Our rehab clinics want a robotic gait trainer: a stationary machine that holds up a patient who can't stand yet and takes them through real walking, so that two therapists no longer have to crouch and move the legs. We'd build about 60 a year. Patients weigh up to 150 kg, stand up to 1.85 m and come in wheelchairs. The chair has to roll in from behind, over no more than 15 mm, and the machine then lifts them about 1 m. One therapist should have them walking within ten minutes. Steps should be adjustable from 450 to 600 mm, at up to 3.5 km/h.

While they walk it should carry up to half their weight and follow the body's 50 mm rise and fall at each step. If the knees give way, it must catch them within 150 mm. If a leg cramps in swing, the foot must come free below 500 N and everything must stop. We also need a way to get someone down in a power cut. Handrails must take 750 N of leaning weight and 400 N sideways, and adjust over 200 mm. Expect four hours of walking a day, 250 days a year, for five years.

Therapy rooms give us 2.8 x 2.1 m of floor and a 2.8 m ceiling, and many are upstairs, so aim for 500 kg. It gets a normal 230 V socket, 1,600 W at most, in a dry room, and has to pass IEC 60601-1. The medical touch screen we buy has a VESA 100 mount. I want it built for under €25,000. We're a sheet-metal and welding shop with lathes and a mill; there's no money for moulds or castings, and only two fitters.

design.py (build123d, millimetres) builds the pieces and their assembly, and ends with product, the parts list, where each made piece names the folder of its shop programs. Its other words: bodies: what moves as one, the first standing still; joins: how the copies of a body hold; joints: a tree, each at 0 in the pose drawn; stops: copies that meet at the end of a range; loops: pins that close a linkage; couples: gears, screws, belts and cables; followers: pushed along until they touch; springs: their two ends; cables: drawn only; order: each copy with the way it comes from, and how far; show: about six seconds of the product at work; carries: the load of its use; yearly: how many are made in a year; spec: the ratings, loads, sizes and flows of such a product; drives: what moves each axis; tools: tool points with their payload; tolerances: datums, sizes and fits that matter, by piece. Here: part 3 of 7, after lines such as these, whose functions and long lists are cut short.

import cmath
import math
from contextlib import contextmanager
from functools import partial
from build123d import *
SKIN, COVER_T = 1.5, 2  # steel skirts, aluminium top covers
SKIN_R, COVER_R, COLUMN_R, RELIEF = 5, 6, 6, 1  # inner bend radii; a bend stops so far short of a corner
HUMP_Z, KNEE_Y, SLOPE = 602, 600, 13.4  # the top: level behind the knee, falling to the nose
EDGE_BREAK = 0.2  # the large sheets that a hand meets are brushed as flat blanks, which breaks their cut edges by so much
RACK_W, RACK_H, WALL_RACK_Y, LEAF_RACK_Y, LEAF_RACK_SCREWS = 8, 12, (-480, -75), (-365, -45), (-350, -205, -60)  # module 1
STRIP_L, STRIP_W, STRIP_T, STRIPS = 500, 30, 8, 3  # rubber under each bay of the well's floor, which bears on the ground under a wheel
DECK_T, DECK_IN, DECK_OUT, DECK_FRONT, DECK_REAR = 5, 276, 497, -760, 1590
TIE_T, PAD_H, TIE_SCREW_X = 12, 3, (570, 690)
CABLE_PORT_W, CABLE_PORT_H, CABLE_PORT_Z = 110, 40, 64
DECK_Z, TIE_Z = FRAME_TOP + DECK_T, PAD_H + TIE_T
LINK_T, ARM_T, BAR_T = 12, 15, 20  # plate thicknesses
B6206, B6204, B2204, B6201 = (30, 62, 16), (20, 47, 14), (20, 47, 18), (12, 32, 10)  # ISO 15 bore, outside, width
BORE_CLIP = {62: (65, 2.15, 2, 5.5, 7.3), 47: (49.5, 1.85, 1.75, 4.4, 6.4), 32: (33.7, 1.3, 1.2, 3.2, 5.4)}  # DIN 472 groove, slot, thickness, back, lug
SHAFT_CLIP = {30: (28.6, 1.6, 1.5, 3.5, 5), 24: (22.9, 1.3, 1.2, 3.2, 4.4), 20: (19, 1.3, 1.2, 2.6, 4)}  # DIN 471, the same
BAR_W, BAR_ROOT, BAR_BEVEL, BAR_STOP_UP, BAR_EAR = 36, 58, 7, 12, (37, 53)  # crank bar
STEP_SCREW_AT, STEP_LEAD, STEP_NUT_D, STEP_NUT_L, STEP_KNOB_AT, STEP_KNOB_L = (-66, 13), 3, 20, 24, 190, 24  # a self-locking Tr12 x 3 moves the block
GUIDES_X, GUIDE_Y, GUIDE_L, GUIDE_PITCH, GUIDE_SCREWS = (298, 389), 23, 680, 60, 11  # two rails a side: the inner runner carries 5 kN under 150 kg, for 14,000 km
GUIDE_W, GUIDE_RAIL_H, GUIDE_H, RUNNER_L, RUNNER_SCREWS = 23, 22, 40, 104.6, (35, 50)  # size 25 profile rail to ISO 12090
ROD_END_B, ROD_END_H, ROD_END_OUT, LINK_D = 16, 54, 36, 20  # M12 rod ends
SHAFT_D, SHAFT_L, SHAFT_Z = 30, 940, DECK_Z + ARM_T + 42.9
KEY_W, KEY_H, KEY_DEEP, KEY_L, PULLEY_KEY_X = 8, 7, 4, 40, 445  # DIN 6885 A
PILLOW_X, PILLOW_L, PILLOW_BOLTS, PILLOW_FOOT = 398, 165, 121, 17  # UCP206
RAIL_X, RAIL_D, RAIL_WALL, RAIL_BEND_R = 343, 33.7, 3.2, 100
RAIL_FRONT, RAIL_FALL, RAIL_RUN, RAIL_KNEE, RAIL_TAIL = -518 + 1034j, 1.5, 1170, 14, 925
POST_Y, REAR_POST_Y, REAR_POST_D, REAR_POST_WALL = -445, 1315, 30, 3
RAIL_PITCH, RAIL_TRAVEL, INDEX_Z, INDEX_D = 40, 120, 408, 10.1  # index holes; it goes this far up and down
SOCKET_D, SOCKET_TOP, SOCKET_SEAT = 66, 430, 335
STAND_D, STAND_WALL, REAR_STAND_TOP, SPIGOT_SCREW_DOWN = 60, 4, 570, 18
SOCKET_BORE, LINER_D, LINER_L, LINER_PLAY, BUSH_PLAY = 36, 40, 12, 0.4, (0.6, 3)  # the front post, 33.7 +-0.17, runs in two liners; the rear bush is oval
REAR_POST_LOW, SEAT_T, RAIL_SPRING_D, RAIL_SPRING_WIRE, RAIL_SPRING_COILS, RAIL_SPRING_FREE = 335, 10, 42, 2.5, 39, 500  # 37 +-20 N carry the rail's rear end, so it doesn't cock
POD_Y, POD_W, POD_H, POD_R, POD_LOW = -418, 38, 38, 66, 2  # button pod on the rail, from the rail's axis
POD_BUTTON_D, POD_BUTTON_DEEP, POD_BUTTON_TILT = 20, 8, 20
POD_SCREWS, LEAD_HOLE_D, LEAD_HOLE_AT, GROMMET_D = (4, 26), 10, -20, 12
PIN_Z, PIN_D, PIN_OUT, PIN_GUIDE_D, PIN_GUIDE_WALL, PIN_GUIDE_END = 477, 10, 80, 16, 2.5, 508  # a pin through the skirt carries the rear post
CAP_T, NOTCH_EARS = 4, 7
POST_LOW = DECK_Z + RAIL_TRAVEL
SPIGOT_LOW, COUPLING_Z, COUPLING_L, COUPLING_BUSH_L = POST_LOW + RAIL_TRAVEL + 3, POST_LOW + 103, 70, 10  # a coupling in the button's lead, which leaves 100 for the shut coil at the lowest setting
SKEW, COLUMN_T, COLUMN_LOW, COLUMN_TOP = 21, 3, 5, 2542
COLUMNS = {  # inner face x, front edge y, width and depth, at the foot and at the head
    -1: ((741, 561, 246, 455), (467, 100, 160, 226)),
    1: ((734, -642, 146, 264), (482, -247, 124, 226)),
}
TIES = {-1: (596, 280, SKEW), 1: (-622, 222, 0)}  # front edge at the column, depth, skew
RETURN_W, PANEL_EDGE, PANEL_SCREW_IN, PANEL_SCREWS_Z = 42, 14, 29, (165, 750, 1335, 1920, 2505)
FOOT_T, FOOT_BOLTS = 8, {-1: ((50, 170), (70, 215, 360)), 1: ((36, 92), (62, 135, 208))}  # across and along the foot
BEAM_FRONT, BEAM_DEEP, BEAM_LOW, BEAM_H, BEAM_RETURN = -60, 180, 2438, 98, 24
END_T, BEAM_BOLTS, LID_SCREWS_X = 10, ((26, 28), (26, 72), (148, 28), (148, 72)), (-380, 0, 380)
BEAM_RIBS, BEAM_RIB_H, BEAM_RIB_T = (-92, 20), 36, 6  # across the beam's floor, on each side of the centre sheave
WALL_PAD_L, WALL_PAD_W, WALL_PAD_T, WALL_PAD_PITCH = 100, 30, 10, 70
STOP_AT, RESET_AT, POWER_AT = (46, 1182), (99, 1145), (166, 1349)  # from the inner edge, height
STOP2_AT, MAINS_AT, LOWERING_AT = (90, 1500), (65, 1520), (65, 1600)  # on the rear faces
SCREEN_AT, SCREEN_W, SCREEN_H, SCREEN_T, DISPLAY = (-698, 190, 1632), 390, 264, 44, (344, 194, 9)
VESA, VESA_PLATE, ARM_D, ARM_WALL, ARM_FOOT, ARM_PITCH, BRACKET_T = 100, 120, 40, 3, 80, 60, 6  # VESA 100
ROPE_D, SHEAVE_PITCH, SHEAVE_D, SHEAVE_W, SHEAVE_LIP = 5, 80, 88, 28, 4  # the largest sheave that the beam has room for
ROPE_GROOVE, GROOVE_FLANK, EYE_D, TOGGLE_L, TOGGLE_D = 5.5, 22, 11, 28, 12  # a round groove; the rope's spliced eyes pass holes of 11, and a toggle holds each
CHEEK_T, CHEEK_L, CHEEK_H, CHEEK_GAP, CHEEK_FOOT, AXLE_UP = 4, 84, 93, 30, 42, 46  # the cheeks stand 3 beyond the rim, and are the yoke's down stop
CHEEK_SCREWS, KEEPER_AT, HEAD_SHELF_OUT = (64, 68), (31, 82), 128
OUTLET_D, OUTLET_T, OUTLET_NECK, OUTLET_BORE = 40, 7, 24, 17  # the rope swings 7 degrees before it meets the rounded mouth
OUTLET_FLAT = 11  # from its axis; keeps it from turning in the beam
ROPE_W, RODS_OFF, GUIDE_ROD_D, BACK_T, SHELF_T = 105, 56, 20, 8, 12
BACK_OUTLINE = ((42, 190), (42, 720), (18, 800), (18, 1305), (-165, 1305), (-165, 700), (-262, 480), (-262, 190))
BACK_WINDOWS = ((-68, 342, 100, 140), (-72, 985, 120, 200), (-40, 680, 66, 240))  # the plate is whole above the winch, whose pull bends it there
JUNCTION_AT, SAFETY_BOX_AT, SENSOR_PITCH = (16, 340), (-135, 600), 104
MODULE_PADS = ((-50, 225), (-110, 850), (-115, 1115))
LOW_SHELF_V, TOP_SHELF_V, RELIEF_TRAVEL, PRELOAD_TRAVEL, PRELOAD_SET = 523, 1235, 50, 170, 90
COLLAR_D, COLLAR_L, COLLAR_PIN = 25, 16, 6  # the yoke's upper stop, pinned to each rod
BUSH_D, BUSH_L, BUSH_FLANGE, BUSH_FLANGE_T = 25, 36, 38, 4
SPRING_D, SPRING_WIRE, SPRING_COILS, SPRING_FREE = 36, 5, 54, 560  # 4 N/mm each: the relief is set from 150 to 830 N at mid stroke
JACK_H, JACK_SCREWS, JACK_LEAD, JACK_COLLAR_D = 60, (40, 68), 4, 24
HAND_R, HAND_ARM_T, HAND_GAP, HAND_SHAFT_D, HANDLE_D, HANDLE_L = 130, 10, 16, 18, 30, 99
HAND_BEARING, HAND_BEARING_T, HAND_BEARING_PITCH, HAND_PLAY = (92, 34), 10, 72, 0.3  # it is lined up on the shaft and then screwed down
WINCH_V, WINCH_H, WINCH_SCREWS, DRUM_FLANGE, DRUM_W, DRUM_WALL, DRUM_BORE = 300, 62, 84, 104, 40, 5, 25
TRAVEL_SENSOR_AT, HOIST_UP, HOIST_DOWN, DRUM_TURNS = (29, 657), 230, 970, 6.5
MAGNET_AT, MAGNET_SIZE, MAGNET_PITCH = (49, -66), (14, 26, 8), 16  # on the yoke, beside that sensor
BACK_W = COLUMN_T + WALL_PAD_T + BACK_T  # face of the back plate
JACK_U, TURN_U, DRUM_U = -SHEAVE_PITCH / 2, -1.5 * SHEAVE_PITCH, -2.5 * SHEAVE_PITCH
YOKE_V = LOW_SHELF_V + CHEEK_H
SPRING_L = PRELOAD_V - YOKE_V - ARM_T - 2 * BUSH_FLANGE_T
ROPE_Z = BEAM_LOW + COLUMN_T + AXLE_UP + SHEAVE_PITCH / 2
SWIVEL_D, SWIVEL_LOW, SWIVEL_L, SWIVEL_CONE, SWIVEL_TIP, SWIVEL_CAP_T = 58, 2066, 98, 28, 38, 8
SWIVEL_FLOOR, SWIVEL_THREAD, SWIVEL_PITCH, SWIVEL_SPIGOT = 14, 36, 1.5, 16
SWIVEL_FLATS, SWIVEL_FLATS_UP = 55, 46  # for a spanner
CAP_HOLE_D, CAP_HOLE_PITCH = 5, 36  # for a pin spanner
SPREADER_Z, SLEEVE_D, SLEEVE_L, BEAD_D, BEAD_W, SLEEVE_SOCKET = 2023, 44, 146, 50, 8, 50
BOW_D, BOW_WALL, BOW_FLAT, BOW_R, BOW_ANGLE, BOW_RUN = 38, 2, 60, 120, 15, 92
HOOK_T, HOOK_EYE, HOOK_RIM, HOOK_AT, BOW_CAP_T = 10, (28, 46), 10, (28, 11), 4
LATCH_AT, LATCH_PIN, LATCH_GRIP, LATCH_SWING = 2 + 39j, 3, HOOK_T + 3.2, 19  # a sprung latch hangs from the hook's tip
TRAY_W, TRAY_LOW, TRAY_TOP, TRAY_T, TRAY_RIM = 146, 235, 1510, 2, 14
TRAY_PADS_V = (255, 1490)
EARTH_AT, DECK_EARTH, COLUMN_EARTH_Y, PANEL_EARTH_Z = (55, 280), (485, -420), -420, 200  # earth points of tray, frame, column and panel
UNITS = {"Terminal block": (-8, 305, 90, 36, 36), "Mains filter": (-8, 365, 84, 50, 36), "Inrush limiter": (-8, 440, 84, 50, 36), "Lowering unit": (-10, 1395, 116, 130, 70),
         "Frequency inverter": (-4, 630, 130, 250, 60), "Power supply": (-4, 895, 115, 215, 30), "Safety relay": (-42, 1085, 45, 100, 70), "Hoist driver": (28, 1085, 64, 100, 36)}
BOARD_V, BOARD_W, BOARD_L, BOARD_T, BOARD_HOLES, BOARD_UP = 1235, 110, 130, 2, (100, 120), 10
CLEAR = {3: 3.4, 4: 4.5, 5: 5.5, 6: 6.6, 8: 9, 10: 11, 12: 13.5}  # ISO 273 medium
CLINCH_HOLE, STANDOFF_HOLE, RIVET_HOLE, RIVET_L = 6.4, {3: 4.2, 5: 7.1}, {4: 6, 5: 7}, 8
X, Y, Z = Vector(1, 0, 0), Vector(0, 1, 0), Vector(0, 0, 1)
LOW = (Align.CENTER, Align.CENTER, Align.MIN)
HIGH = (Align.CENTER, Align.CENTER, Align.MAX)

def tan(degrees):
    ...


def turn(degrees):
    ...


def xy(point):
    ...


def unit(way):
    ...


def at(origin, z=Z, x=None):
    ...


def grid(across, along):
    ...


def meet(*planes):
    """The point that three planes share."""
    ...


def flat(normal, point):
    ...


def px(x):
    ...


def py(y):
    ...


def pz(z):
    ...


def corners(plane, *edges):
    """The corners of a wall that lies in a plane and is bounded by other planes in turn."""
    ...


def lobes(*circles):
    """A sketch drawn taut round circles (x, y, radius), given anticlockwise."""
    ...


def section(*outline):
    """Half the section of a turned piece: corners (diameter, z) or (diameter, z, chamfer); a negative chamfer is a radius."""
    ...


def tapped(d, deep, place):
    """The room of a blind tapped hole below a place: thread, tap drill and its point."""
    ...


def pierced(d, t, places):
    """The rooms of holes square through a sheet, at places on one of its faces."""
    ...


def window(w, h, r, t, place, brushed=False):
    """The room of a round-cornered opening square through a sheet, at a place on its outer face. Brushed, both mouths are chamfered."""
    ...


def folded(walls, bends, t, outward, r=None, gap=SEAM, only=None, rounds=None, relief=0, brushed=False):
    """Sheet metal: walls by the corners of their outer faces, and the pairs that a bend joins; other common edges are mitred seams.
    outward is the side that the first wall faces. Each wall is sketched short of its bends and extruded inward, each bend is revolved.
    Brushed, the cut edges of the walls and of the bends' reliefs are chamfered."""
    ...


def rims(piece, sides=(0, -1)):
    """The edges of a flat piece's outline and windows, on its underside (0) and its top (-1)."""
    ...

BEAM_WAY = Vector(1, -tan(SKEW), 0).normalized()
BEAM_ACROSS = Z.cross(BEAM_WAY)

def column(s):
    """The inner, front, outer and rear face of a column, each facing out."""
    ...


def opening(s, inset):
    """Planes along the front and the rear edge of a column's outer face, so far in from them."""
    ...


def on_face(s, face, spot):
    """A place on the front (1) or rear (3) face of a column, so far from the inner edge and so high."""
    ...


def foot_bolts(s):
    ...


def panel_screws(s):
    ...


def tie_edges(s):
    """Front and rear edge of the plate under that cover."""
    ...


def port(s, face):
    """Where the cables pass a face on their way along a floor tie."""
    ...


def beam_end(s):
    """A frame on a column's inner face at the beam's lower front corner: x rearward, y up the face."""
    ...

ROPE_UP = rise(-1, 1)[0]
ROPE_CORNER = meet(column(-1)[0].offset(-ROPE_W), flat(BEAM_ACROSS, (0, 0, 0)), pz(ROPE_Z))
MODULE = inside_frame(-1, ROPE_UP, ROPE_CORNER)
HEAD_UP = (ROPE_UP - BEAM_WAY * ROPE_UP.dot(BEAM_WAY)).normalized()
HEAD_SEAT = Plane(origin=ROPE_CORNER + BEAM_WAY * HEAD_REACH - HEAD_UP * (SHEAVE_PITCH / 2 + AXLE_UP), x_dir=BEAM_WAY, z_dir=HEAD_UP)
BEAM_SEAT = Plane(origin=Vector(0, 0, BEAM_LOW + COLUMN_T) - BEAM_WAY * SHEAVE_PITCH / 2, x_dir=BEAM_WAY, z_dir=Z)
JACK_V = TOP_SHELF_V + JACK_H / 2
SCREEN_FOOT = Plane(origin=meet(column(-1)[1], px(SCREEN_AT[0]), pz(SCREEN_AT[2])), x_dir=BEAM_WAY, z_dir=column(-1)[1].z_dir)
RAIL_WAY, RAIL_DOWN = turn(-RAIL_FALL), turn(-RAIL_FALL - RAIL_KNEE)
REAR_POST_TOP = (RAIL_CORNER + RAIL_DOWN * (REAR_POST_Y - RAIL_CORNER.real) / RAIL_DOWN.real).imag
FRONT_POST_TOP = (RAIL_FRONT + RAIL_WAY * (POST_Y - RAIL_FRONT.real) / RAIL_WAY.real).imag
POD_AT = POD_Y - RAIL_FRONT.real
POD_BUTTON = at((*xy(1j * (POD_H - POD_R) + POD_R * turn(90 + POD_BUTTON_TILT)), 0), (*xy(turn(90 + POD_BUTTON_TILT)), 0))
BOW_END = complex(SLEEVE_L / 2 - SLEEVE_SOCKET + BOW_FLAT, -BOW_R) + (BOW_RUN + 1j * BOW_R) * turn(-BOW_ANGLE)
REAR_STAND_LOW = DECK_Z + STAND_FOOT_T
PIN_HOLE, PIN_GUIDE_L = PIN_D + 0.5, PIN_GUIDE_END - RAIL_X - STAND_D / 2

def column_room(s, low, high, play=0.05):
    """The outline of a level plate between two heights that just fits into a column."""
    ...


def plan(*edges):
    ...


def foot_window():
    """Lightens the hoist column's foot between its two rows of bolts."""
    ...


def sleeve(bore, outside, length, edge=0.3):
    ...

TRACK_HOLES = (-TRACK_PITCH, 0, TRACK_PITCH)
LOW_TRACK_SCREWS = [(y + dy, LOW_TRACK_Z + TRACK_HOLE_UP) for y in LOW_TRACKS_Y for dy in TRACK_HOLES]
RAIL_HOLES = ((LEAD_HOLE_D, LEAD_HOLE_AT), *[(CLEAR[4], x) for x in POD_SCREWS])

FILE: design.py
RAIL_TANGENT = RAIL_BEND_R * tan(RAIL_KNEE / 2)


def make_handrail():
    """In side view: x along its front run, y up."""
    knee = Axis((RAIL_RUN - RAIL_TANGENT, -RAIL_BEND_R, 0), -Z)
    with BuildPart() as part:
        with BuildSketch(Plane.YZ.offset(knee.position.X)) as wall:
            Circle(RAIL_D / 2)
            Circle(RAIL_D / 2 - RAIL_WALL, mode=Mode.SUBTRACT)
        revolve(axis=knee, revolution_arc=RAIL_KNEE)
        extrude(wall.sketch, amount=RAIL_RUN - RAIL_TANGENT, dir=-X)
        extrude(wall.sketch.rotate(knee, RAIL_KNEE), amount=RAIL_TAIL - RAIL_TANGENT, dir=(*xy(turn(-RAIL_KNEE)), 0))
        for d, x in RAIL_HOLES:
            with Locations(at((POD_AT + x, 0, 0), Y)):
                Cylinder(d / 2, 2 * RAIL_D, mode=Mode.SUBTRACT)
    return part.part


def make_rail_cap():
    bore = RAIL_D - 2 * RAIL_WALL - 0.1
    with BuildPart() as part:
        revolve(section((0, -8), (bore, -8, 1), (bore, 0), (RAIL_D, 0), (RAIL_D, CAP_T, 2), (0, CAP_T)), Axis.Z)
    return part.part


FRONT_POST_L = FRONT_POST_TOP - POST_LOW


def make_front_post():
    with BuildPart() as part:
        with BuildSketch():
            Circle(RAIL_D / 2)
            Circle(RAIL_D / 2 - RAIL_WALL, mode=Mode.SUBTRACT)
        extrude(amount=FRONT_POST_L - NOTCH_EARS)
        with Locations(at((0, 0, FRONT_POST_L), (0, *xy(RAIL_WAY)))):
            Cylinder(RAIL_D / 2 + 0.05, 3 * RAIL_D, mode=Mode.SUBTRACT)  # notched to the rail
        with Locations([at((0, 0, INDEX_Z - POST_LOW + z), -Y) for z in range(-RAIL_TRAVEL, RAIL_TRAVEL + 1, RAIL_PITCH)]):
            Cylinder(INDEX_D / 2 + 0.2, RAIL_D, align=LOW, mode=Mode.SUBTRACT)
    return part.part


REAR_POST_L = REAR_POST_TOP - REAR_POST_LOW


def make_rear_post():
    with BuildPart() as part:
        with BuildSketch():
            Circle(REAR_POST_D / 2)
            Circle(REAR_POST_D / 2 - REAR_POST_WALL, mode=Mode.SUBTRACT)
        extrude(amount=REAR_POST_L - 2)
        with Locations(at((0, 0, REAR_POST_L), (0, *xy(RAIL_DOWN)))):
            Cylinder(RAIL_D / 2 + 0.05, 3 * RAIL_D, mode=Mode.SUBTRACT)  # notched to the rail
        with Locations([at((0, 0, PIN_Z - REAR_POST_LOW + z), X) for z in range(-RAIL_TRAVEL, RAIL_TRAVEL + 1, RAIL_PITCH)]):
            Hole(PIN_HOLE / 2)
    return part.part


def make_button_pod():
    """In side view: x rearward, y up from the rail's axis."""
    with BuildPart() as part:
        with BuildSketch():
            with Locations((0, POD_H - POD_R)):
                Circle(POD_R)
            with Locations((0, POD_LOW)):
                Rectangle(2 * POD_R, POD_H, align=(Align.CENTER, Align.MIN), mode=Mode.INTERSECT)
        extrude(amount=POD_W / 2, both=True)
        Cylinder(RAIL_D / 2, 2 * POD_R, rotation=(0, 90, 0), mode=Mode.SUBTRACT)
        add([tapped(4, 9, at((x, RAIL_D / 2 - 1, 0), -Y)) for x in POD_SCREWS], mode=Mode.SUBTRACT)
        with Locations(POD_BUTTON):
            Cylinder(POD_BUTTON_D / 2, POD_BUTTON_DEEP, align=HIGH, mode=Mode.SUBTRACT)
            Cylinder(3, POD_H, align=HIGH, mode=Mode.SUBTRACT)  # for the lead
    return part.part


def make_socket():
    spigot, low, top = STAND_D - 2 * STAND_WALL - 0.4, SPIGOT_LOW - SOCKET_SEAT, SOCKET_TOP - SOCKET_SEAT
    with BuildPart() as part:
        revolve(section((LINER_D, low, 0.5), (spigot, low, 1), (spigot, 0), (SOCKET_D, 0, 0.5), (SOCKET_D, top, 1.5), (LINER_D, top, 0.5), (LINER_D, top - LINER_L), (SOCKET_BORE, top - LINER_L),
                        (SOCKET_BORE, low + LINER_L), (LINER_D, low + LINER_L)), Axis.Z)
        with Locations(at((0, 0, INDEX_Z - SOCKET_SEAT), -Y)):
            Cylinder(8, SOCKET_D, align=LOW, mode=Mode.SUBTRACT)  # M16 x 1.5
        with Locations(at((0, 0, -SPIGOT_SCREW_DOWN), X)):
            Cylinder(3, SOCKET_D, mode=Mode.SUBTRACT)  # M6, on either hand
    return part.part


def make_socket_liner():
    bore, seat = RAIL_D + LINER_PLAY, LINER_D + 0.08
    with BuildPart() as part:
        revolve(section((bore, 0, 1), (seat, 0), (seat, LINER_L, 0.8), (bore, LINER_L, 1)), Axis.Z)
    return part.part


POST_BUSH_LOW, POST_BUSH_TOP, POST_BUSH_BORE = -40, HUMP_Z - COVER_T - REAR_STAND_TOP, REAR_POST_D + BUSH_PLAY[0]


def make_post_bush():
    spigot = STAND_D - 2 * STAND_WALL - 0.4
    with BuildPart() as part:
        revolve(section((0, POST_BUSH_LOW), (spigot, POST_BUSH_LOW, 1), (spigot, 0), (STAND_D, 0), (STAND_D, POST_BUSH_TOP, 1), (0, POST_BUSH_TOP)), Axis.Z)
        with BuildSketch():
            SlotCenterToCenter(BUSH_PLAY[1], POST_BUSH_BORE, rotation=90)
        extrude(amount=STAND_D, both=True, mode=Mode.SUBTRACT)
        with Locations(at((0, 0, -SPIGOT_SCREW_DOWN), X)):
            Cylinder(3, STAND_D, align=LOW, mode=Mode.SUBTRACT)  # M6
    return part.part


RAIL_SPRING_L = REAR_POST_LOW - SEAT_T - REAR_STAND_LOW


def make_rail_spring():
    """The room that its coils take up"""
    with BuildPart() as part:
        with BuildSketch():
            Circle(RAIL_SPRING_D / 2)
            Circle(RAIL_SPRING_D / 2 - RAIL_SPRING_WIRE, mode=Mode.SUBTRACT)
        extrude(amount=RAIL_SPRING_L)
    return part.part


def make_spring_seat():
    """Rides on the spring, and the rear post stands on it."""
    nose, rim = RAIL_SPRING_D - 2 * RAIL_SPRING_WIRE - 1, STAND_D - 2 * STAND_WALL - 1.5
    with BuildPart() as part:
        revolve(section((0, -15), (nose, -15, 2), (nose, 0), (rim, 0, 0.5), (rim, SEAT_T, 1.5), (0, SEAT_T)), Axis.Z)
    return part.part


# ---- Portal

def column_shell(s, only):
    inner, front, outer, rear = column(s)
    low, top, edges = pz(COLUMN_LOW), pz(COLUMN_TOP), opening(s, RETURN_W)
    walls = {"inner": corners(inner, low, front, top, rear), "front": corners(front, low, inner, top, outer), "rear": corners(rear, low, inner, top, outer),
             "front return": corners(outer, low, front, top, edges[0]), "rear return": corners(outer, low, rear, top, edges[1])}
    return folded(walls, [("inner", "front"), ("front", "front return"), ("rear", "rear return")], COLUMN_T, inner.z_dir, COLUMN_R, gap=0.02, only=only, brushed=True)


def column_front(s, holes):
    inner = column(s)[0]
    ends = [meet(edge, inner, pz(TIE_Z)) for edge in tie_edges(s)]
    with BuildPart() as part:
        add(column_shell(s, ("inner", "front", "front return")))
        add(pierced(RIVET_HOLE[5], COLUMN_T, panel_screws(s)[:len(PANEL_SCREWS_Z)]), mode=Mode.SUBTRACT)
        add(pierced(CLEAR[10], COLUMN_T, [beam_end(s).location * Pos(x, y, 0) for x, y in BEAM_BOLTS]), mode=Mode.SUBTRACT)
        add(window(CABLE_PORT_W, CABLE_PORT_H, 15, COLUMN_T, port(s, inner), brushed=True), mode=Mode.SUBTRACT)
        add(window((ends[1] - ends[0]).length + 8, 2 * TIE_Z + 4, 3, COLUMN_T, at(meet(inner, py((ends[0].Y + ends[1].Y) / 2), pz(0)), inner.z_dir, Y), brushed=True), mode=Mode.SUBTRACT)
        for d, places in holes:
            add(pierced(d, COLUMN_T, places), mode=Mode.SUBTRACT)
    return part.part


ROPE_PORT = at(meet(column(-1)[0].offset(-COLUMN_T / 2), flat(BEAM_ACROSS, (0, 0, 0)), pz(ROPE_Z)), column(-1)[0].z_dir)
CORD_GLAND = at(meet(column(1)[0], py(TIES[1][0] + 38), pz(CABLE_PORT_Z - 10)), column(1)[0].z_dir, Y)
COLUMN_EARTH = at(meet(column(1)[0], py(COLUMN_EARTH_Y), pz(CABLE_PORT_Z)), -column(1)[0].z_dir, -Y)
PANEL_EARTH = at(sum((meet(column(1)[2].offset(SKIN), edge, pz(PANEL_EARTH_Z)) for edge in opening(1, 0)), Vector()) / 2, -column(1)[2].z_dir, Y)


def make_hoist_column():
    screen = SCREEN_FOOT.location
    return column_front(-1, ((14, [ROPE_PORT]), (HAND_SHAFT_D + 4, [MODULE.location * Pos(JACK_U, JACK_V, 0)]), (22.3, [on_face(-1, 1, POWER_AT)]),
                             (26, [screen]), (CLEAR[6], [screen * Pos(x, y, 0) for x, y in grid(ARM_PITCH, ARM_PITCH)])))


def make_control_column():
    return column_front(1, ((22.3, [on_face(1, 1, STOP_AT)]), (12.2, [on_face(1, 1, RESET_AT)]), (16.2, [CORD_GLAND]), (5, [COLUMN_EARTH])))


def column_back(s, *spots):
    with BuildPart() as part:
        add(column_shell(s, ("rear", "rear return")))
        add(pierced(RIVET_HOLE[5], COLUMN_T, panel_screws(s)[len(PANEL_SCREWS_Z):]) + pierced(22.3, COLUMN_T, [on_face(s, 3, spot) for spot in spots]), mode=Mode.SUBTRACT)
    return part.part


def make_hoist_column_back():
    return column_back(-1, STOP2_AT)


def make_control_column_back():
    return column_back(1, MAINS_AT, LOWERING_AT)


def panel_plane(s):
    outer = column(s)[2]
    return Plane(origin=outer.origin, x_dir=Y, z_dir=outer.z_dir)


def service_panel(s, vents):
    plane, edges = panel_plane(s), opening(s, PANEL_EDGE)
    local = lambda p: tuple(plane.to_local_coords(p))[:2]
    with BuildPart() as part:
        with BuildSketch() as outline:
            add(Face(Wire.make_polygon([local(p) for p in corners(plane, pz(COLUMN_LOW + 5), edges[0], pz(COLUMN_TOP - 5), edges[1])])))
            fillet(outline.vertices(), 4)
            with Locations([local(place.position) for place in panel_screws(s)]):
                Circle(CLEAR[5] / 2, mode=Mode.SUBTRACT)
            if s > 0:
                with Locations(local(PANEL_EARTH.position)):
                    Circle(2.5, mode=Mode.SUBTRACT)
            for z in vents:  # cooling slots
                with Locations(local(sum((meet(plane, edge, pz(z)) for edge in edges), Vector()) / 2)), GridLocations(0, 12, 1, 8):
                    SlotOverall(110, 5, mode=Mode.SUBTRACT)
        extrude(amount=SKIN, dir=Z)
        chamfer(rims(part), EDGE_BREAK)
    return part.part


def make_hoist_panel():
    return service_panel(-1, ())


def make_control_panel():
    return service_panel(1, (400, 1500))


def level_plate(s, low, t, holes=()):
    with BuildPart() as part:
        with BuildSketch() as outline:
            Polygon(*plan(*column_room(s, low, low + t)), align=None)
            fillet(outline.vertices(), COLUMN_R + 1)
            for spot in holes:
                with Locations(spot):
                    Circle(CLEAR[12] / 2, mode=Mode.SUBTRACT)
            if holes and s < 0:
                add(foot_window(), mode=Mode.SUBTRACT)
        extrude(amount=t)
    return part.part


def make_hoist_foot():
    return level_plate(-1, TIE_Z, FOOT_T, foot_bolts(-1))


def make_control_foot():
    return level_plate(1, TIE_Z, FOOT_T, foot_bolts(1))


def make_hoist_cap():
    return level_plate(-1, COLUMN_TOP - COLUMN_T, COLUMN_T)


def make_control_cap():
    return level_plate(1, COLUMN_TOP - COLUMN_T, COLUMN_T)


def make_wall_pad():
    with BuildPart() as part:
        with BuildSketch():
            Rectangle(WALL_PAD_L, WALL_PAD_W)
            with GridLocations(WALL_PAD_PITCH, 0, 2, 1):
                Circle(4, mode=Mode.SUBTRACT)  # M8
        extrude(amount=WALL_PAD_T)
    return part.part


def make_head_shelf():
    """Spans the hoist column from its front to its rear wall, under the head sheave."""
    inner, front, _, rear = (face.offset(-COLUMN_T - 0.05) for face in column(-1))
    rope = ROPE_CORNER - ROPE_UP * ((SHEAVE_PITCH / 2 + AXLE_UP + BACK_T / 2) / ROPE_UP.dot(HEAD_UP))
    with BuildPart() as part:
        with BuildSketch() as outline:
            for depth, mode in ((0, Mode.ADD), (BACK_T, Mode.INTERSECT)):
                points = [HEAD_SEAT.to_local_coords(p) for p in corners(HEAD_SEAT.offset(-depth), inner, rear, inner.offset(-HEAD_SHELF_OUT), front)]
                Polygon(*[(p.X, p.Y) for p in points], align=None, mode=mode)
            fillet(outline.vertices(), COLUMN_R + 2)
            with Locations(grid(*CHEEK_SCREWS)):
                Circle(CLEAR[6] / 2, mode=Mode.SUBTRACT)
            with Locations((HEAD_SEAT.to_local_coords(rope).X, 0)):
                Circle(8, mode=Mode.SUBTRACT)
        extrude(amount=-BACK_T)
    return part.part


def beam_faces(inset=0):
    return [flat(BEAM_ACROSS, (0, y, 0)) for y in (BEAM_FRONT + inset, BEAM_FRONT + BEAM_DEEP - inset)]


def lid_screws():
    return [meet(edge, px(x), pz(BEAM_LOW + BEAM_H)) for edge in beam_faces(BEAM_RETURN - 8) for x in LID_SCREWS_X]


def make_beam():
    low, top, (a, b) = pz(BEAM_LOW), pz(BEAM_LOW + BEAM_H), (column(s)[0].offset(1.6) for s in (-1, 1))
    walls, bends = {"floor": corners(low, a, beam_faces()[0], b, beam_faces()[1])}, []
    for k, (face, edge) in enumerate(zip(beam_faces(), beam_faces(BEAM_RETURN + 2))):
        walls |= {(k, "web"): corners(face, a, low, b, top), (k, "return"): corners(top, a, face, b, edge)}
        bends += [("floor", (k, "web")), ((k, "web"), (k, "return"))]
    outlet = at((0, 0, BEAM_LOW), Z, BEAM_WAY)
    with BuildPart() as part:
        add(folded(walls, bends, COLUMN_T, -Z))
        add(pierced(CLEAR[6], COLUMN_T, [BEAM_SEAT.location * Pos(x, y, 0) for x, y in grid(*CHEEK_SCREWS)]), mode=Mode.SUBTRACT)
        with BuildSketch(Plane(outlet)):
            Circle(OUTLET_NECK / 2 + 0.25)
            with Locations((OUTLET_FLAT + 0.25, 0)):
                Rectangle(OUTLET_NECK, OUTLET_NECK, align=(Align.MIN, Align.CENTER), mode=Mode.SUBTRACT)
        extrude(amount=COLUMN_T, mode=Mode.SUBTRACT)
        add(pierced(RIVET_HOLE[5], COLUMN_T, [Pos(p) for p in lid_screws()]), mode=Mode.SUBTRACT)
    return part.part


def make_beam_lid():
    a, b = (px(s * (COLUMNS[s][1][0] - 1)) for s in (-1, 1))
    with BuildPart() as part:
        with BuildSketch():
            Polygon(*plan(a, beam_faces(2)[0], b, beam_faces(2)[1]), align=None)
            with Locations([(p.X, p.Y) for p in lid_screws()]):
                Circle(CLEAR[5] / 2, mode=Mode.SUBTRACT)
        extrude(amount=COVER_T)
        chamfer(rims(part), EDGE_BREAK)
    return part.part


def beam_end_plate(s):
    """x rearward and y up the column's face, from the beam's lower front corner."""
    frame, walls = beam_end(s), (pz(BEAM_LOW + COLUMN_T + 0.05), beam_faces()[1].offset(-COLUMN_T - 0.05), pz(BEAM_LOW + BEAM_H - COLUMN_T - 0.05), beam_faces()[0].offset(COLUMN_T + 0.05))
    near, far = ([frame.to_local_coords(p) for p in corners(frame.offset(d), *walls)] for d in (0, -s * END_T))
    with BuildPart() as part:
        with BuildSketch() as outline:
            Polygon(*[(p.X, p.Y) for p in near], align=None)
            Polygon(*[(p.X, p.Y) for p in far], align=None, mode=Mode.INTERSECT)
            fillet([v for v in outline.vertices() if all((Vector(v) - Vector(w)).length > 9 for w in outline.vertices() if w != v)], COLUMN_T + 1)
            with Locations(*BEAM_BOLTS):
                Circle(5, mode=Mode.SUBTRACT)  # M10
            if s < 0:
                rope = frame.to_local_coords(meet(frame.offset(END_T / 2), flat(BEAM_ACROSS, (0, 0, 0)), pz(ROPE_Z)))
                with Locations((rope.X, rope.Y + 6)):
                    SlotOverall(30, 18, rotation=90, mode=Mode.SUBTRACT)
        extrude(amount=END_T, dir=Z * -s)
    return part.part


def make_hoist_beam_end():
    return beam_end_plate(-1)


def make_control_beam_end():
    return beam_end_plate(1)


def make_beam_rib():
    wide = BEAM_DEEP * BEAM_ACROSS.Y - 2 * COLUMN_T - 0.1
    with BuildPart() as part:
        with BuildSketch() as outline:
            Rectangle(wide, BEAM_RIB_H, align=(Align.CENTER, Align.MIN))
            chamfer(outline.vertices().group_by(Axis.Y)[0], COLUMN_T + 2)
        extrude(amount=BEAM_RIB_T)
    return part.part


OUTLET_CLIP = OUTLET_T + COLUMN_T + 0.2


def make_rope_outlet():
    groove, slot, *_ = SHAFT_CLIP[OUTLET_NECK]
    top = OUTLET_CLIP + slot + 2
    with BuildPart() as part:
        revolve(section((OUTLET_BORE, 0, -OUTLET_T), (OUTLET_D, 0, -3), (OUTLET_D, OUTLET_T), (OUTLET_NECK, OUTLET_T), (OUTLET_NECK, OUTLET_CLIP), (groove, OUTLET_CLIP), (groove, OUTLET_CLIP + slot),
                        (OUTLET_NECK, OUTLET_CLIP + slot), (OUTLET_NECK, top, 0.5), (OUTLET_BORE, top, 0.5)), Axis.Z)
        with Locations((OUTLET_FLAT, 0, OUTLET_T)):
            Box(OUTLET_NECK, OUTLET_NECK, top, align=(Align.MIN, Align.CENTER, Align.MIN), mode=Mode.SUBTRACT)
    return part.part


def bracket_plate(size, pitch, hole):
    with BuildPart() as part:
        with BuildSketch():
            RectangleRounded(size, size, 8)
            Circle(13, mode=Mode.SUBTRACT)
            with Locations(grid(pitch, pitch)):
                Circle(hole / 2, mode=Mode.SUBTRACT)
        extrude(amount=BRACKET_T)
    return part.part


def make_vesa_plate():
    return bracket_plate(VESA_PLATE, VESA, CLEAR[4])


def make_arm_foot():
    return bracket_plate(ARM_FOOT, ARM_PITCH, 6)


ARM_START = Vector(SCREEN_AT) + Y * (SCREEN_T + BRACKET_T)
ARM_L = meet(SCREEN_FOOT.offset(BRACKET_T), px(ARM_START.X), pz(ARM_START.Z)).Y - ARM_START.Y


def make_screen_arm():
    with BuildPart() as part:
        with BuildSketch(Plane.ZX):
            Circle(ARM_D / 2)
            Circle(ARM_D / 2 - ARM_WALL, mode=Mode.SUBTRACT)
        extrude(amount=ARM_L + ARM_D)
        split(bisect_by=flat(SCREEN_FOOT.z_dir, (0, ARM_L, 0)))
    return part.part


# ---- Hoist and weight relief

def make_sheave():
    seat, (groove, slot, *_) = B6201[1], BORE_CLIP[B6201[1]]
    clip, middle = SHEAVE_LIP + 2 * B6201[2], SHEAVE_W / 2
    apex = SHEAVE_PITCH - ROPE_D + ROPE_GROOVE - ROPE_GROOVE / turn(GROOVE_FLANK).imag
    mouth = (SHEAVE_D - apex) / 2 * tan(GROOVE_FLANK)
    with BuildPart() as part:
        revolve(section((seat - 5, 0), (SHEAVE_D, 0, 1), (SHEAVE_D, middle - mouth), (apex, middle, -ROPE_GROOVE / 2), (SHEAVE_D, middle + mouth), (SHEAVE_D, SHEAVE_W, 1),
                        (seat, SHEAVE_W, 0.5), (seat, clip + slot), (groove, clip + slot), (groove, clip), (seat, clip), (seat, SHEAVE_LIP), (seat - 5, SHEAVE_LIP)), Axis.Z)
    return part.part


def make_sheave_spacer():
    return sleeve(B6201[0] + 0.3, 17, CHEEK_GAP / 2 - B6201[2])


def make_sheave_cheek():
    """Stands on z = 0 beside a sheave that turns about y."""
    a, y = CHEEK_L / 2, CHEEK_GAP / 2
    walls = {"cheek": [(-a, y, 0), (a, y, 0), (a, y, CHEEK_H), (-a, y, CHEEK_H)], "foot": [(-a, y, 0), (a, y, 0), (a, CHEEK_FOOT, 0), (-a, CHEEK_FOOT, 0)]}
    with BuildPart() as part:
        add(folded(walls, [("cheek", "foot")], CHEEK_T, -Y, rounds={"cheek": 8, "foot": 4}))
        add(pierced(12.3, CHEEK_T, [at((0, y, AXLE_UP), Y)]) + pierced(CLEAR[5], CHEEK_T, [at((s * KEEPER_AT[0], y, KEEPER_AT[1]), Y) for s in (-1, 1)]), mode=Mode.SUBTRACT)
        add(pierced(CLEAR[6], CHEEK_T, [Pos(s * CHEEK_SCREWS[0] / 2, CHEEK_SCREWS[1] / 2, 0) for s in (-1, 1)]), mode=Mode.SUBTRACT)
    return part.part


def make_back_plate():
    with BuildPart() as part:
        with BuildSketch() as outline:
            Polygon(*BACK_OUTLINE, align=None)
            fillet(outline.vertices(), 10)
            for d, spots in ((CLEAR[8], [(u + a * WALL_PAD_PITCH / 2, v) for u, v in MODULE_PADS for a in (-1, 1)]), (HAND_SHAFT_D + 6, [(JACK_U, JACK_V)]),
                             (5, [(JACK_U + a * HAND_BEARING_PITCH / 2, JACK_V) for a in (-1, 1)]),
                             (CLEAR[8], [(DRUM_U + a, WINCH_V + b) for a, b in grid(WINCH_SCREWS, WINCH_SCREWS)]), (4, [(u, v + b * SENSOR_PITCH / 2) for u, v in (TRAVEL_SENSOR_AT, JUNCTION_AT, SAFETY_BOX_AT) for b in (-1, 1)])):
                with Locations(spots):
                    Circle(d / 2, mode=Mode.SUBTRACT)
            for u, v, wide, high in BACK_WINDOWS:
                with Locations((u, v)):
                    RectangleRounded(wide, high, 20, mode=Mode.SUBTRACT)
        extrude(amount=BACK_T)
    return part.part


def shelf(start, rear, t, holes, slots=()):
    """A plate across the column: x forward from the springs' plane, y out from the rope's plane."""
    end, start = RODS_OFF + 22, start - ROPE_W
    with BuildPart() as part:
        with BuildSketch():
            add(lobes((-rear, start, 0), (55, start, 0), (49, -34, 6), (36, 38, 6), (0, RODS_OFF, end - RODS_OFF), (6 - rear, 38, 6)))
            for d, spots in holes:
                with Locations(spots):
                    Circle(d / 2, mode=Mode.SUBTRACT)
            for x in slots:
                with Locations((x, 0)):
                    SlotOverall(20, 12, mode=Mode.SUBTRACT)  # for the rope
        extrude(amount=t)
    return part.part


ROD_SPOTS = [(0, -RODS_OFF), (0, RODS_OFF)]
MAGNET_SCREWS = [(MAGNET_AT[0] - 3, MAGNET_AT[1] + a * MAGNET_PITCH / 2) for a in (-1, 1)]


def make_low_shelf():
    return shelf(BACK_W, 55, SHELF_T, [(CLEAR[10], ROD_SPOTS)])


def make_top_shelf():
    turn_x = TURN_U - JACK_U
    return shelf(BACK_W, 122, SHELF_T, [(CLEAR[10], ROD_SPOTS), (20, [(0, 0)]), (6, grid(*JACK_SCREWS)), (12, [(JACK_U, 0)]),
                                        (CLEAR[6], [(turn_x + x, y) for x, y in grid(*CHEEK_SCREWS)])], (turn_x - SHEAVE_PITCH / 2 - 4, 4 - JACK_U))


def make_yoke():
    return shelf(BACK_W + 3, 55, ARM_T, [(BUSH_D, ROD_SPOTS), (CLEAR[6], grid(*CHEEK_SCREWS)), (12, [(JACK_U, 0)]), (4, MAGNET_SCREWS)], [4 - JACK_U])


def make_preload_plate():
    with BuildPart() as part:
        with BuildSketch():
            SlotCenterToCenter(2 * RODS_OFF, 44, rotation=90)
            Circle(CLEAR[12] / 2, mode=Mode.SUBTRACT)
            with Locations(ROD_SPOTS):
                Circle(BUSH_D / 2, mode=Mode.SUBTRACT)
        extrude(amount=ARM_T)
    return part.part


def make_guide_bush():
    bore, seat = GUIDE_ROD_D + 0.1, BUSH_D + 0.04
    with BuildPart() as part:
        revolve(section((bore, -BUSH_FLANGE_T), (BUSH_FLANGE, -BUSH_FLANGE_T, 0.5), (BUSH_FLANGE, 0), (seat, 0), (seat, BUSH_L, 0.8), (bore, BUSH_L, 0.5)), Axis.Z)
    return part.part


GUIDE_ROD_L = TOP_SHELF_V - SHELF_T - LOW_SHELF_V  # the shelves are welded with a gauge of this length between them
COLLAR_V = YOKE_V + ARM_T + BUSH_FLANGE_T + RELIEF_TRAVEL


def make_guide_rod():
    with BuildPart() as part:
        revolve(section((0, 0), (GUIDE_ROD_D, 0, 1), (GUIDE_ROD_D, GUIDE_ROD_L, 1), (0, GUIDE_ROD_L)), Axis.Z)
        add([tapped(10, 22, at((0, 0, 0), -Z)), tapped(10, 22, Pos(0, 0, GUIDE_ROD_L))], mode=Mode.SUBTRACT)
        with Locations(at((0, 0, COLLAR_V + COLLAR_L / 2 - LOW_SHELF_V), X)):
            Hole(COLLAR_PIN / 2)
    return part.part


def make_stop_collar():
    with BuildPart() as part:
        add(sleeve(GUIDE_ROD_D + 0.1, COLLAR_D, COLLAR_L, 0.5))
        with Locations(at((0, 0, COLLAR_L / 2), X)):
            Hole(COLLAR_PIN / 2)
    return part.part


def make_relief_spring():
    """The room that its coils take up"""
    with BuildPart() as part:
        with BuildSketch():
            Circle(SPRING_D / 2)
            Circle(SPRING_D / 2 - SPRING_WIRE, mode=Mode.SUBTRACT)
        extrude(amount=SPRING_L)
    return part.part


JACK_STUB = ROPE_W - 27  # where the crank's shaft ends, at the jack's case
HAND_SHAFT_L = JACK_STUB + HAND_GAP + HAND_ARM_T

def make_relief_shaft():
    with BuildPart() as part:
        revolve(section((0, 0), (HAND_SHAFT_D, 0, 0.5), (HAND_SHAFT_D, HAND_SHAFT_L, 1), (10.1, HAND_SHAFT_L, 0.5), (10.1, HAND_SHAFT_L - 24), (0, HAND_SHAFT_L - 27)), Axis.Z)
        with Locations(at((0, 0, HAND_SHAFT_L - 12), Y)):
            Cylinder(2.5, HAND_SHAFT_D, align=LOW, mode=Mode.SUBTRACT)  # M5 set screw
    return part.part


def make_relief_arm():
    with BuildPart() as part:
        with BuildSketch():
            add(lobes((0, 0, 20), (-HAND_R, 0, 15)))
            Circle(HAND_SHAFT_D / 2 + 0.1, mode=Mode.SUBTRACT)
            with Locations((-HAND_R, 0)):
                Circle(5, mode=Mode.SUBTRACT)  # M10
        extrude(amount=HAND_ARM_T)
    return part.part


def make_relief_bearing():
    with BuildPart() as part:
        with BuildSketch():
            RectangleRounded(*HAND_BEARING, 10)
            Circle((HAND_SHAFT_D + HAND_PLAY) / 2, mode=Mode.SUBTRACT)
            with GridLocations(HAND_BEARING_PITCH, 0, 2, 1):
                Circle(3.5, mode=Mode.SUBTRACT)  # 1 of play round an M5
        extrude(amount=HAND_BEARING_T)
    return part.part


DRUM_L, ANCHOR_R = DRUM_W + 2 * DRUM_WALL, (SHEAVE_PITCH - ROPE_D + EYE_D + 1) / 2


def make_drum():
    barrel = SHEAVE_PITCH - ROPE_D
    with BuildPart() as part:
        revolve(section((DRUM_BORE, 0), (DRUM_FLANGE, 0, 1), (DRUM_FLANGE, DRUM_WALL), (barrel, DRUM_WALL), (barrel, DRUM_L - DRUM_WALL), (DRUM_FLANGE, DRUM_L - DRUM_WALL), (DRUM_FLANGE, DRUM_L, 1), (DRUM_BORE, DRUM_L, 0.5)), Axis.Z)
        Box(DRUM_BORE / 2 + 3.3, KEY_W, DRUM_L, align=(Align.MIN, Align.CENTER, Align.MIN), mode=Mode.SUBTRACT)  # DIN 6885 keyway
        with Locations((0, ANCHOR_R, DRUM_L)):
            Hole(EYE_D / 2, DRUM_WALL)  # the rope's eye goes out here, and a toggle holds it; two turns always stay on the barrel
    return part.part


# ---- Swivel and spreader

def make_swivel_body():
    room = SWIVEL_THREAD - SWIVEL_PITCH
    with BuildPart() as part:
        revolve(section((13, 0), (SWIVEL_TIP, 0), (SWIVEL_D, SWIVEL_CONE), (SWIVEL_D, SWIVEL_L, 0.5), (SWIVEL_THREAD, SWIVEL_L), (SWIVEL_THREAD, SWIVEL_L - 20), (room, SWIVEL_L - 20),
                        (room, SWIVEL_FLOOR + 8), (26.2, SWIVEL_FLOOR + 6), (26.2, SWIVEL_FLOOR), (13, SWIVEL_FLOOR)), Axis.Z)
        with GridLocations(0, SWIVEL_FLATS + 10, 1, 2):
            Box(SWIVEL_D, 10, SWIVEL_FLATS_UP, align=LOW, mode=Mode.SUBTRACT)
    return part.part


def make_swivel_cap():
    relief = SWIVEL_THREAD - 2.3
    with BuildPart() as part:
        revolve(section((EYE_D, -SWIVEL_SPIGOT, 2), (SWIVEL_THREAD, -SWIVEL_SPIGOT, 1.2), (SWIVEL_THREAD, -4), (relief, -4), (relief, 0), (SWIVEL_D, 0), (SWIVEL_D, SWIVEL_CAP_T, 5), (EYE_D, SWIVEL_CAP_T, 1)), Axis.Z)
        with Locations((0, 0, SWIVEL_CAP_T)), GridLocations(CAP_HOLE_PITCH, 0, 2, 1):
            Hole(CAP_HOLE_D / 2, 5)
    return part.part


def make_stem_collar():
    return sleeve(12.3, 18, SWIVEL_LOW - SPREADER_Z - SLEEVE_D / 2 - 6.2)


def make_spreader_sleeve():
    a, bore = SLEEVE_L / 2, BOW_D + 0.2
    half = ((0, a - SLEEVE_SOCKET), (bore, a - SLEEVE_SOCKET), (bore, a, 0.5), (BEAD_D, a, 2), (BEAD_D, a - BEAD_W, 2), (SLEEVE_D, a - BEAD_W))
    with BuildPart() as part:
        revolve(section(*half, *[(d, -z, *edge) for d, z, *edge in half[::-1]]), Axis.Z)
        add(tapped(12, 30, at((SLEEVE_D / 2, 0, 0), X)), mode=Mode.SUBTRACT)
        Cylinder(5.1, SLEEVE_D + 2, rotation=(0, 90, 0), mode=Mode.SUBTRACT)  # its tap drill goes through
    return part.part


def make_spreader_arm():
    start = SLEEVE_L / 2 - SLEEVE_SOCKET
    with BuildPart() as part:
        with BuildLine() as path:
            Line((start, 0), (start + BOW_FLAT, 0))
            bend = JernArc((start + BOW_FLAT, 0), (1, 0), BOW_R, -BOW_ANGLE)
            Line(bend @ 1, xy(BOW_END))
        with BuildSketch(Plane.YZ.offset(start)):
            Circle(BOW_D / 2)
            Circle(BOW_D / 2 - BOW_WALL, mode=Mode.SUBTRACT)
        sweep(path=path.wire())
    return part.part


def make_spreader_cap():
    with BuildPart() as part:
        Cylinder(BOW_D / 2, BOW_CAP_T, align=LOW)
        with Locations((0, BOW_D / 4 + 2)):
            Hole(2)  # vents the tube for welding
    return part.part


def make_hook():
    """x outward and y up from the end of the spreader's arm."""
    w, h = HOOK_EYE
    with BuildPart() as part:
        with BuildSketch():
            with Locations(HOOK_AT):
                RectangleRounded(w + 2 * HOOK_RIM, h + 2 * HOOK_RIM, 22)
            with Locations(Rot(0, 0, -BOW_ANGLE) * Pos(BOW_CAP_T, 0)):
                Rectangle(BOW_D, 3 * BOW_D, align=(Align.MAX, Align.CENTER), mode=Mode.SUBTRACT)
                Rectangle(w / 2 + HOOK_RIM, BOW_D - 8, align=(Align.MIN, Align.CENTER))
            with Locations(xy(LATCH_AT + 12)):
                SlotCenterToCenter(24, HOOK_RIM)  # its tip reaches over the arm
            with Locations(xy(LATCH_AT)):
                Circle(LATCH_PIN / 2, mode=Mode.SUBTRACT)
            with Locations(HOOK_AT):
                RectangleRounded(w, h, 12, mode=Mode.SUBTRACT)
                with Locations((-w / 2, h / 2 - 7.5)):
                    Rectangle(2 * w / 3 + HOOK_RIM, 15, mode=Mode.SUBTRACT)  # the mouth
        extrude(amount=HOOK_T / 2, both=True)
    return part.part


# ---- Electrics

INVERTER = "Frequency inverter"


def unit_feet(name):
    u, v, w, length, _ = UNITS[name]
    return [(u + a, v + b) for a, b in (grid(w - 20, length + 14) if length > 110 else ((-w / 2 - 7, 0), (w / 2 + 7, 0)) if w > length else ((0, -length / 2 - 7), (0, length / 2 + 7)))]


RIVETED_FEET = [spot for name in UNITS if name != INVERTER for spot in unit_feet(name)]


def make_tray():
    a = TRAY_W / 2
    walls = {"floor": [(-a, TRAY_LOW, 0), (a, TRAY_LOW, 0), (a, TRAY_TOP, 0), (-a, TRAY_TOP, 0)]}
    walls |= {s: [(s * a, TRAY_LOW, 0), (s * a, TRAY_TOP, 0), (s * a, TRAY_TOP, TRAY_RIM), (s * a, TRAY_LOW, TRAY_RIM)] for s in (-1, 1)}
    with BuildPart() as part:
        add(folded(walls, [("floor", -1), ("floor", 1)], TRAY_T, -Z))
        for d, spots in ((CLEAR[8], [(s * WALL_PAD_PITCH / 2, v) for s in (-1, 1) for v in TRAY_PADS_V]), (RIVET_HOLE[4], RIVETED_FEET), (CLEAR[4], unit_feet(INVERTER)), (5, [EARTH_AT]),
                         (STANDOFF_HOLE[3], [(x, BOARD_V + y) for x, y in grid(*BOARD_HOLES)])):
            add(pierced(d, TRAY_T, [Pos(u, v, 0) for u, v in spots]), mode=Mode.SUBTRACT)
    return part.part


def make_control_board():
    with BuildPart() as part:
        with BuildSketch():
            Rectangle(BOARD_W, BOARD_L)
            with Locations(grid(*BOARD_HOLES)):
                Circle(1.6, mode=Mode.SUBTRACT)
        extrude(amount=BOARD_T)
    return part.part


# ---- Standard parts

SOCKET_KEY = {3: 2.5, 4: 3, 5: 4, 6: 5, 8: 6, 10: 8, 12: 10}
CAP_HEAD = {3: 5.5, 4: 7, 5: 8.5, 6: 10, 8: 13, 10: 16, 12: 18}  # ISO 4762
BUTTON_HEAD = {3: 5.7, 4: 7.6, 5: 9.5, 6: 10.5, 8: 14}  # ISO 7380


def screw(d, length, head, top, key):
    with BuildPart() as part:
        revolve(head + section((0, -length), (d, -length, d / 14), (d, 0), (0, 0)), Axis.Z)
        with BuildSketch(Plane.XY.offset(top)):
            RegularPolygon(key / 2, 6, major_radius=False)
        extrude(amount=-0.55 * key, mode=Mode.SUBTRACT)
    return part.part


def make_cap_screw(d, length):
    return screw(d, length, section((0, 0), (CAP_HEAD[d], 0), (CAP_HEAD[d], d, d / 10), (0, d)), d, SOCKET_KEY[d])


def make_button_screw(d, length):
    r, top = BUTTON_HEAD[d] / 2, 0.55 * d
    with BuildSketch(Plane.XZ) as head:
        with BuildLine():
            Polyline((0.4 * d, top), (0, top), (0, 0), (r, 0), (r, top / 7))
            RadiusArc((r, top / 7), (0.4 * d, top), -d)
        make_face()
    return screw(d, length, head.sketch, top, 0.6 * d)


def make_countersunk_screw(d, length):
    return screw(d, length, section((0, -0.62 * d), (d, -0.62 * d), (2.24 * d, 0), (0, 0)), 0, 0.6 * d)


def make_set_screw(d, length):
    return screw(d, length, section((0, -1), (d, -1), (d, 0), (0, 0)), 0, d / 2)


def make_nut(d, flats, height, collar=0):
    with BuildPart() as part:
        with BuildSketch():
            RegularPolygon(flats / 2, 6, major_radius=False)
        extrude(amount=height - collar)
        Cylinder(0.47 * flats, height, align=LOW)
        Hole(d / 2)
    return part.part


def make_ring(bore, outside, thickness):
    with BuildPart() as part:
        Cylinder(outside / 2, thickness, align=LOW)
        Hole(bore / 2)
    return part.part


def turned(*outline):
    with BuildPart() as part:
        revolve(section(*outline), Axis.Z)
    return part.part


def make_clinch_nut():
    return turned((5, -0.9), (CLINCH_HOLE, -0.9), (CLINCH_HOLE, 0), (8.7, 0), (8.7, 2), (5, 2))


def make_shaft_circlip(d):
    groove, _, t, back, lug = SHAFT_CLIP[d]
    with BuildPart() as part:
        with BuildSketch():
            with Locations((-back / 4, 0)):
                Circle(groove / 2 + 0.75 * back)
            with Locations([(groove / 2 + lug / 2 - 0.3, a * (lug / 2 + 1)) for a in (-1, 1)]):
                Circle(lug / 2)
                Circle(lug / 5, mode=Mode.SUBTRACT)
            Circle(groove / 2, mode=Mode.SUBTRACT)
            Rectangle(d, 2.4, align=(Align.MIN, Align.CENTER), mode=Mode.SUBTRACT)
        extrude(amount=t)
    return part.part


def make_bore_circlip(d):
    groove, _, t, back, lug = BORE_CLIP[d]
    gap = 0.16 * groove
    with BuildPart() as part:
        with BuildSketch():
            Circle(groove / 2)
            with Locations((back / 4, 0)):
                Circle(groove / 2 - 0.75 * back, mode=Mode.SUBTRACT)
            with Locations([xy((groove - lug - 0.4) / 2 * turn(a * 26)) for a in (-1, 1)]):
                Circle(lug / 2)
                Circle(lug / 5, mode=Mode.SUBTRACT)
            Rectangle(d, 2 * gap - 2, align=(Align.MIN, Align.CENTER), mode=Mode.SUBTRACT)
        extrude(amount=t)
    return part.part


RING_SPLIT = {B6206: 42.8, B6204: 28.6, B2204: 33.8, B6201: 18.4}  # outside of the inner ring; the 2204's rings meet on a sphere


def make_inner_ring(size):
    edge = 1 if size == B6206 else 0.5
    return turned((size[0], 0, edge), (RING_SPLIT[size], 0), (RING_SPLIT[size], size[2]), (size[0], size[2], edge))


def make_outer_ring(size):
    bore, outside, width = RING_SPLIT[size], size[1], size[2]
    return turned((bore, 0.3), (outside - 7, 0.3), (outside - 7, 0), (outside, 0, 0.5), (outside, width, 0.5), (outside - 7, width), (outside - 7, width - 0.3), (bore, width - 0.3))


def make_swing_inner_ring():
    bore, _, width = B2204
    with BuildPart() as part:
        with Locations((0, 0, width / 2)):
            Sphere(RING_SPLIT[B2204] / 2 - 0.01)
        revolve(section((bore, 0, 0.5), (RING_SPLIT[B2204] + 2, 0), (RING_SPLIT[B2204] + 2, width), (bore, width, 0.5)), Axis.Z, mode=Mode.INTERSECT)
    return part.part


def make_swing_outer_ring():
    bore, outside, width = B2204
    with BuildPart() as part:
        revolve(section((bore, 0.3), (outside - 7, 0.3), (outside - 7, 0), (outside, 0, 0.5), (outside, width, 0.5), (outside - 7, width), (outside - 7, width - 0.3), (bore, width - 0.3)), Axis.Z)
        with Locations((0, 0, width / 2)):
            Sphere(RING_SPLIT[B2204] / 2, mode=Mode.SUBTRACT)
    return part.part


def make_thrust_housing_washer():
    return make_ring(13, 26, 6.2)  # 51101, with its ball cage


def make_thrust_shaft_washer():
    return make_ring(12, 26, 2.8)


def make_key():
    with BuildPart() as part:
        with BuildSketch():
            SlotOverall(KEY_L, KEY_W)
        extrude(amount=KEY_H)
    return part.part


def keyway(bore, length, start=0):
    """The room of a DIN 6885 keyway in a hub."""
    return Pos(0, -KEY_W / 2, start) * Solid.make_box(bore / 2 + 3.3, KEY_W, length)


def make_rod_end_ball():
    with BuildPart() as part:
        Sphere(11.1)
        Box(30, ROD_END_B, 30, mode=Mode.INTERSECT)
        Cylinder(6, 30, rotation=(90, 0, 0), mode=Mode.SUBTRACT)
    return part.part


def make_rod_end():
    with BuildPart() as part:
        Cylinder(16, 12, rotation=(90, 0, 0))
        Cylinder(5.95, 21, align=HIGH)
        with Locations((0, 0, -21)):
            Cylinder(6, ROD_END_H - 21, align=HIGH)
        Sphere(11.12, mode=Mode.SUBTRACT)
    return part.part


PILLOW_H, PILLOW_RING, GRUB_AT = SHAFT_Z - DECK_Z - ARM_T, 39.7, 18.8


def make_pillow_block():
    with BuildPart() as part:
        with BuildSketch():
            RectangleRounded(PILLOW_L, 48, 6)
            with GridLocations(PILLOW_BOLTS, 0, 2, 1):
                SlotOverall(21, 17, mode=Mode.SUBTRACT)
        extrude(amount=PILLOW_FOOT)
        with BuildSketch(Plane.XZ):
            add(lobes((-45, 1, 0), (45, 1, 0), (0, PILLOW_H, 41)))
        extrude(amount=15.5, both=True)
        with Locations(at((0, 0, PILLOW_H), Y)):
            Cylinder(PILLOW_RING / 2, PILLOW_L, mode=Mode.SUBTRACT)
    return part.part


def make_pillow_block_ring():
    with BuildPart() as part:
        revolve(section((SHAFT_D, -15.9), (PILLOW_RING, -15.9), (PILLOW_RING, 22.6), (SHAFT_D, 22.6)), Axis.Z)
        with Locations(at((0, 0, GRUB_AT), Y)):
            Cylinder(3, PILLOW_RING, align=LOW, mode=Mode.SUBTRACT)
    return part.part


def rail_section(play):
    with BuildSketch(Plane.XZ) as outline:
        side, waist = GUIDE_W / 2 + play, 8.3 + play
        half = [(side, 0), (side, 7), (waist, 10), (waist, 14), (side, 17), (side, GUIDE_RAIL_H + play)]
        Polygon(*half, *[(-x, z) for x, z in half[::-1]], align=None)
    return outline.sketch


def make_profile_rail():
    with BuildPart() as part:
        extrude(rail_section(0), amount=GUIDE_L / 2, both=True)
        with Locations((0, 0, GUIDE_RAIL_H)), GridLocations(0, GUIDE_PITCH, 1, GUIDE_SCREWS):
            CounterBoreHole(3.5, 5.5, 9)
    return part.part


def make_runner():
    with BuildPart() as part:
        with Locations((0, 0, 5.5)):
            Box(48, RUNNER_L - 26, GUIDE_H - 5.5, align=LOW)
            Box(46, RUNNER_L, GUIDE_H - 7.5, align=LOW)
        extrude(rail_section(0.03), amount=RUNNER_L, both=True, mode=Mode.SUBTRACT)
        with Locations([(x, y, GUIDE_H) for x, y in grid(*RUNNER_SCREWS)]):
            Hole(3, 8)
    return part.part


def make_buffer():
    return turned((0, -8), (6, -8), (6, 0), (20, 0), (20, 20, 1), (0, 20))


def make_dowel(d, length):
    return turned((0, 0), (d, 0, d / 10), (d, length, d / 10), (0, length))


STEP_TAIL, STEP_THREAD = BAR_EAR[0] - 13, BAR_EAR[1] + 1.6


def make_step_screw():
    """Along z from the crank's axis: a journal with an M8 end, the thread, and a stub with a flat for the knob."""
    end = STEP_KNOB_AT + 16
    with BuildPart() as part:
        revolve(section((0, STEP_TAIL), (8, STEP_TAIL, 0.8), (8, STEP_THREAD), (12, STEP_THREAD), (12, STEP_KNOB_AT), (7.96, STEP_KNOB_AT), (7.96, end, 0.5), (0, end)), Axis.Z)
        with Locations((3, 0, STEP_KNOB_AT + 1)):
            Box(2, 8, 20, align=(Align.MIN, Align.CENTER, Align.MIN), mode=Mode.SUBTRACT)
    return part.part


def make_step_nut():
    return turned((12.1, 0), (STEP_NUT_D + 0.04, 0, 0.5), (STEP_NUT_D + 0.04, STEP_NUT_L, 0.5), (12.1, STEP_NUT_L))


def make_step_knob():
    with BuildPart() as part:
        revolve(section((8, 0), (18, 0, 0.5), (18, 10), (32, 10, 1), (32, STEP_KNOB_L, 2), (0, STEP_KNOB_L), (0, 18), (8, 18)), Axis.Z)
        with Locations(at((0, 0, 5), X)):
            Cylinder(2, 10, align=LOW, mode=Mode.SUBTRACT)
    return part.part


def make_clamp_knob():
    with BuildPart() as part:
        revolve(section((0, -20), (8, -20, 0.8), (8, 0), (14, 0), (14, 13), (40, 13, 1.5), (40, 26, 3), (0, 26)), Axis.Z)
        with PolarLocations(23, 7):
            Cylinder(6.5, 60, mode=Mode.SUBTRACT)
    return part.part


LATCH_WAY = unit(complex(HOOK_AT[0] - HOOK_EYE[0] / 2, HOOK_AT[1] + HOOK_EYE[1] / 2 - 15) - LATCH_AT)


def make_latch():
    """x from its rivet toward the lower jaw of the hook's mouth, which its tongue meets from inside."""
    with BuildPart() as part:
        with BuildSketch():
            add(lobes((0, 0, 4.5), (15, 1.5, 1.5)))
            Circle(LATCH_PIN / 2 + 0.1, mode=Mode.SUBTRACT)
        extrude(amount=HOOK_T / 2 + 1.5, both=True)
        Box(40, 20, HOOK_T + 1, mode=Mode.SUBTRACT)
        with Locations((10, 0, 0)):
            Box(18, 2, HOOK_T + 3, align=(Align.MIN, Align.MIN, Align.CENTER))
    return part.part


def make_latch_rivet():
    head = ((5.2, 0), (4.4, 1), (2.6, 1.6), (0, 1.8))
    return turned(*[(d, -LATCH_GRIP - z) for d, z in head[::-1]], (LATCH_PIN, -LATCH_GRIP), (LATCH_PIN, 0), *head)


def make_levelling_foot():
    return turned((0, 0), (40, 0), (40, 4), (18, 10), (14, 10), (14, 14), (10, 14), (10, 54, 0.8), (0, 54))


def make_rubber_pad():
    return turned((0, -PAD_H), (34, -PAD_H), (40, 0), (0, 0))


def make_cable_bush():
    lip = GROMMET_D + 4
    return turned((7, -1.5), (lip, -1.5), (lip, 0), (GROMMET_D, 0), (GROMMET_D, DECK_T), (GROMMET_D + 1.5, DECK_T), (GROMMET_D - 1, DECK_T + 2.5), (7, DECK_T + 2.5))


def make_rivet_nut(d):
    return turned((d, -RIVET_L), (RIVET_HOLE[d] + 0.08, -RIVET_L, 0.4), (RIVET_HOLE[d] + 0.08, 0), (d, 0))


def make_floor_strip():
    with BuildPart() as part:
        Box(STRIP_L, STRIP_W, STRIP_T, align=HIGH)
    return part.part


WALL_RACK_SCREWS = [y for y, _ in LOW_TRACK_SCREWS[:len(TRACK_HOLES)]]


def rack(ends, d, screws, z):
    """Drawn to its pitch line, in side view"""
    with BuildPart() as part:
        with BuildSketch():
            with Locations((sum(ends) / 2, z)):
                Rectangle(ends[1] - ends[0], RACK_H)
            with Locations([(x, z) for x in screws]):
                Circle(d / 2, mode=Mode.SUBTRACT)
        extrude(amount=RACK_W)
    return part.part
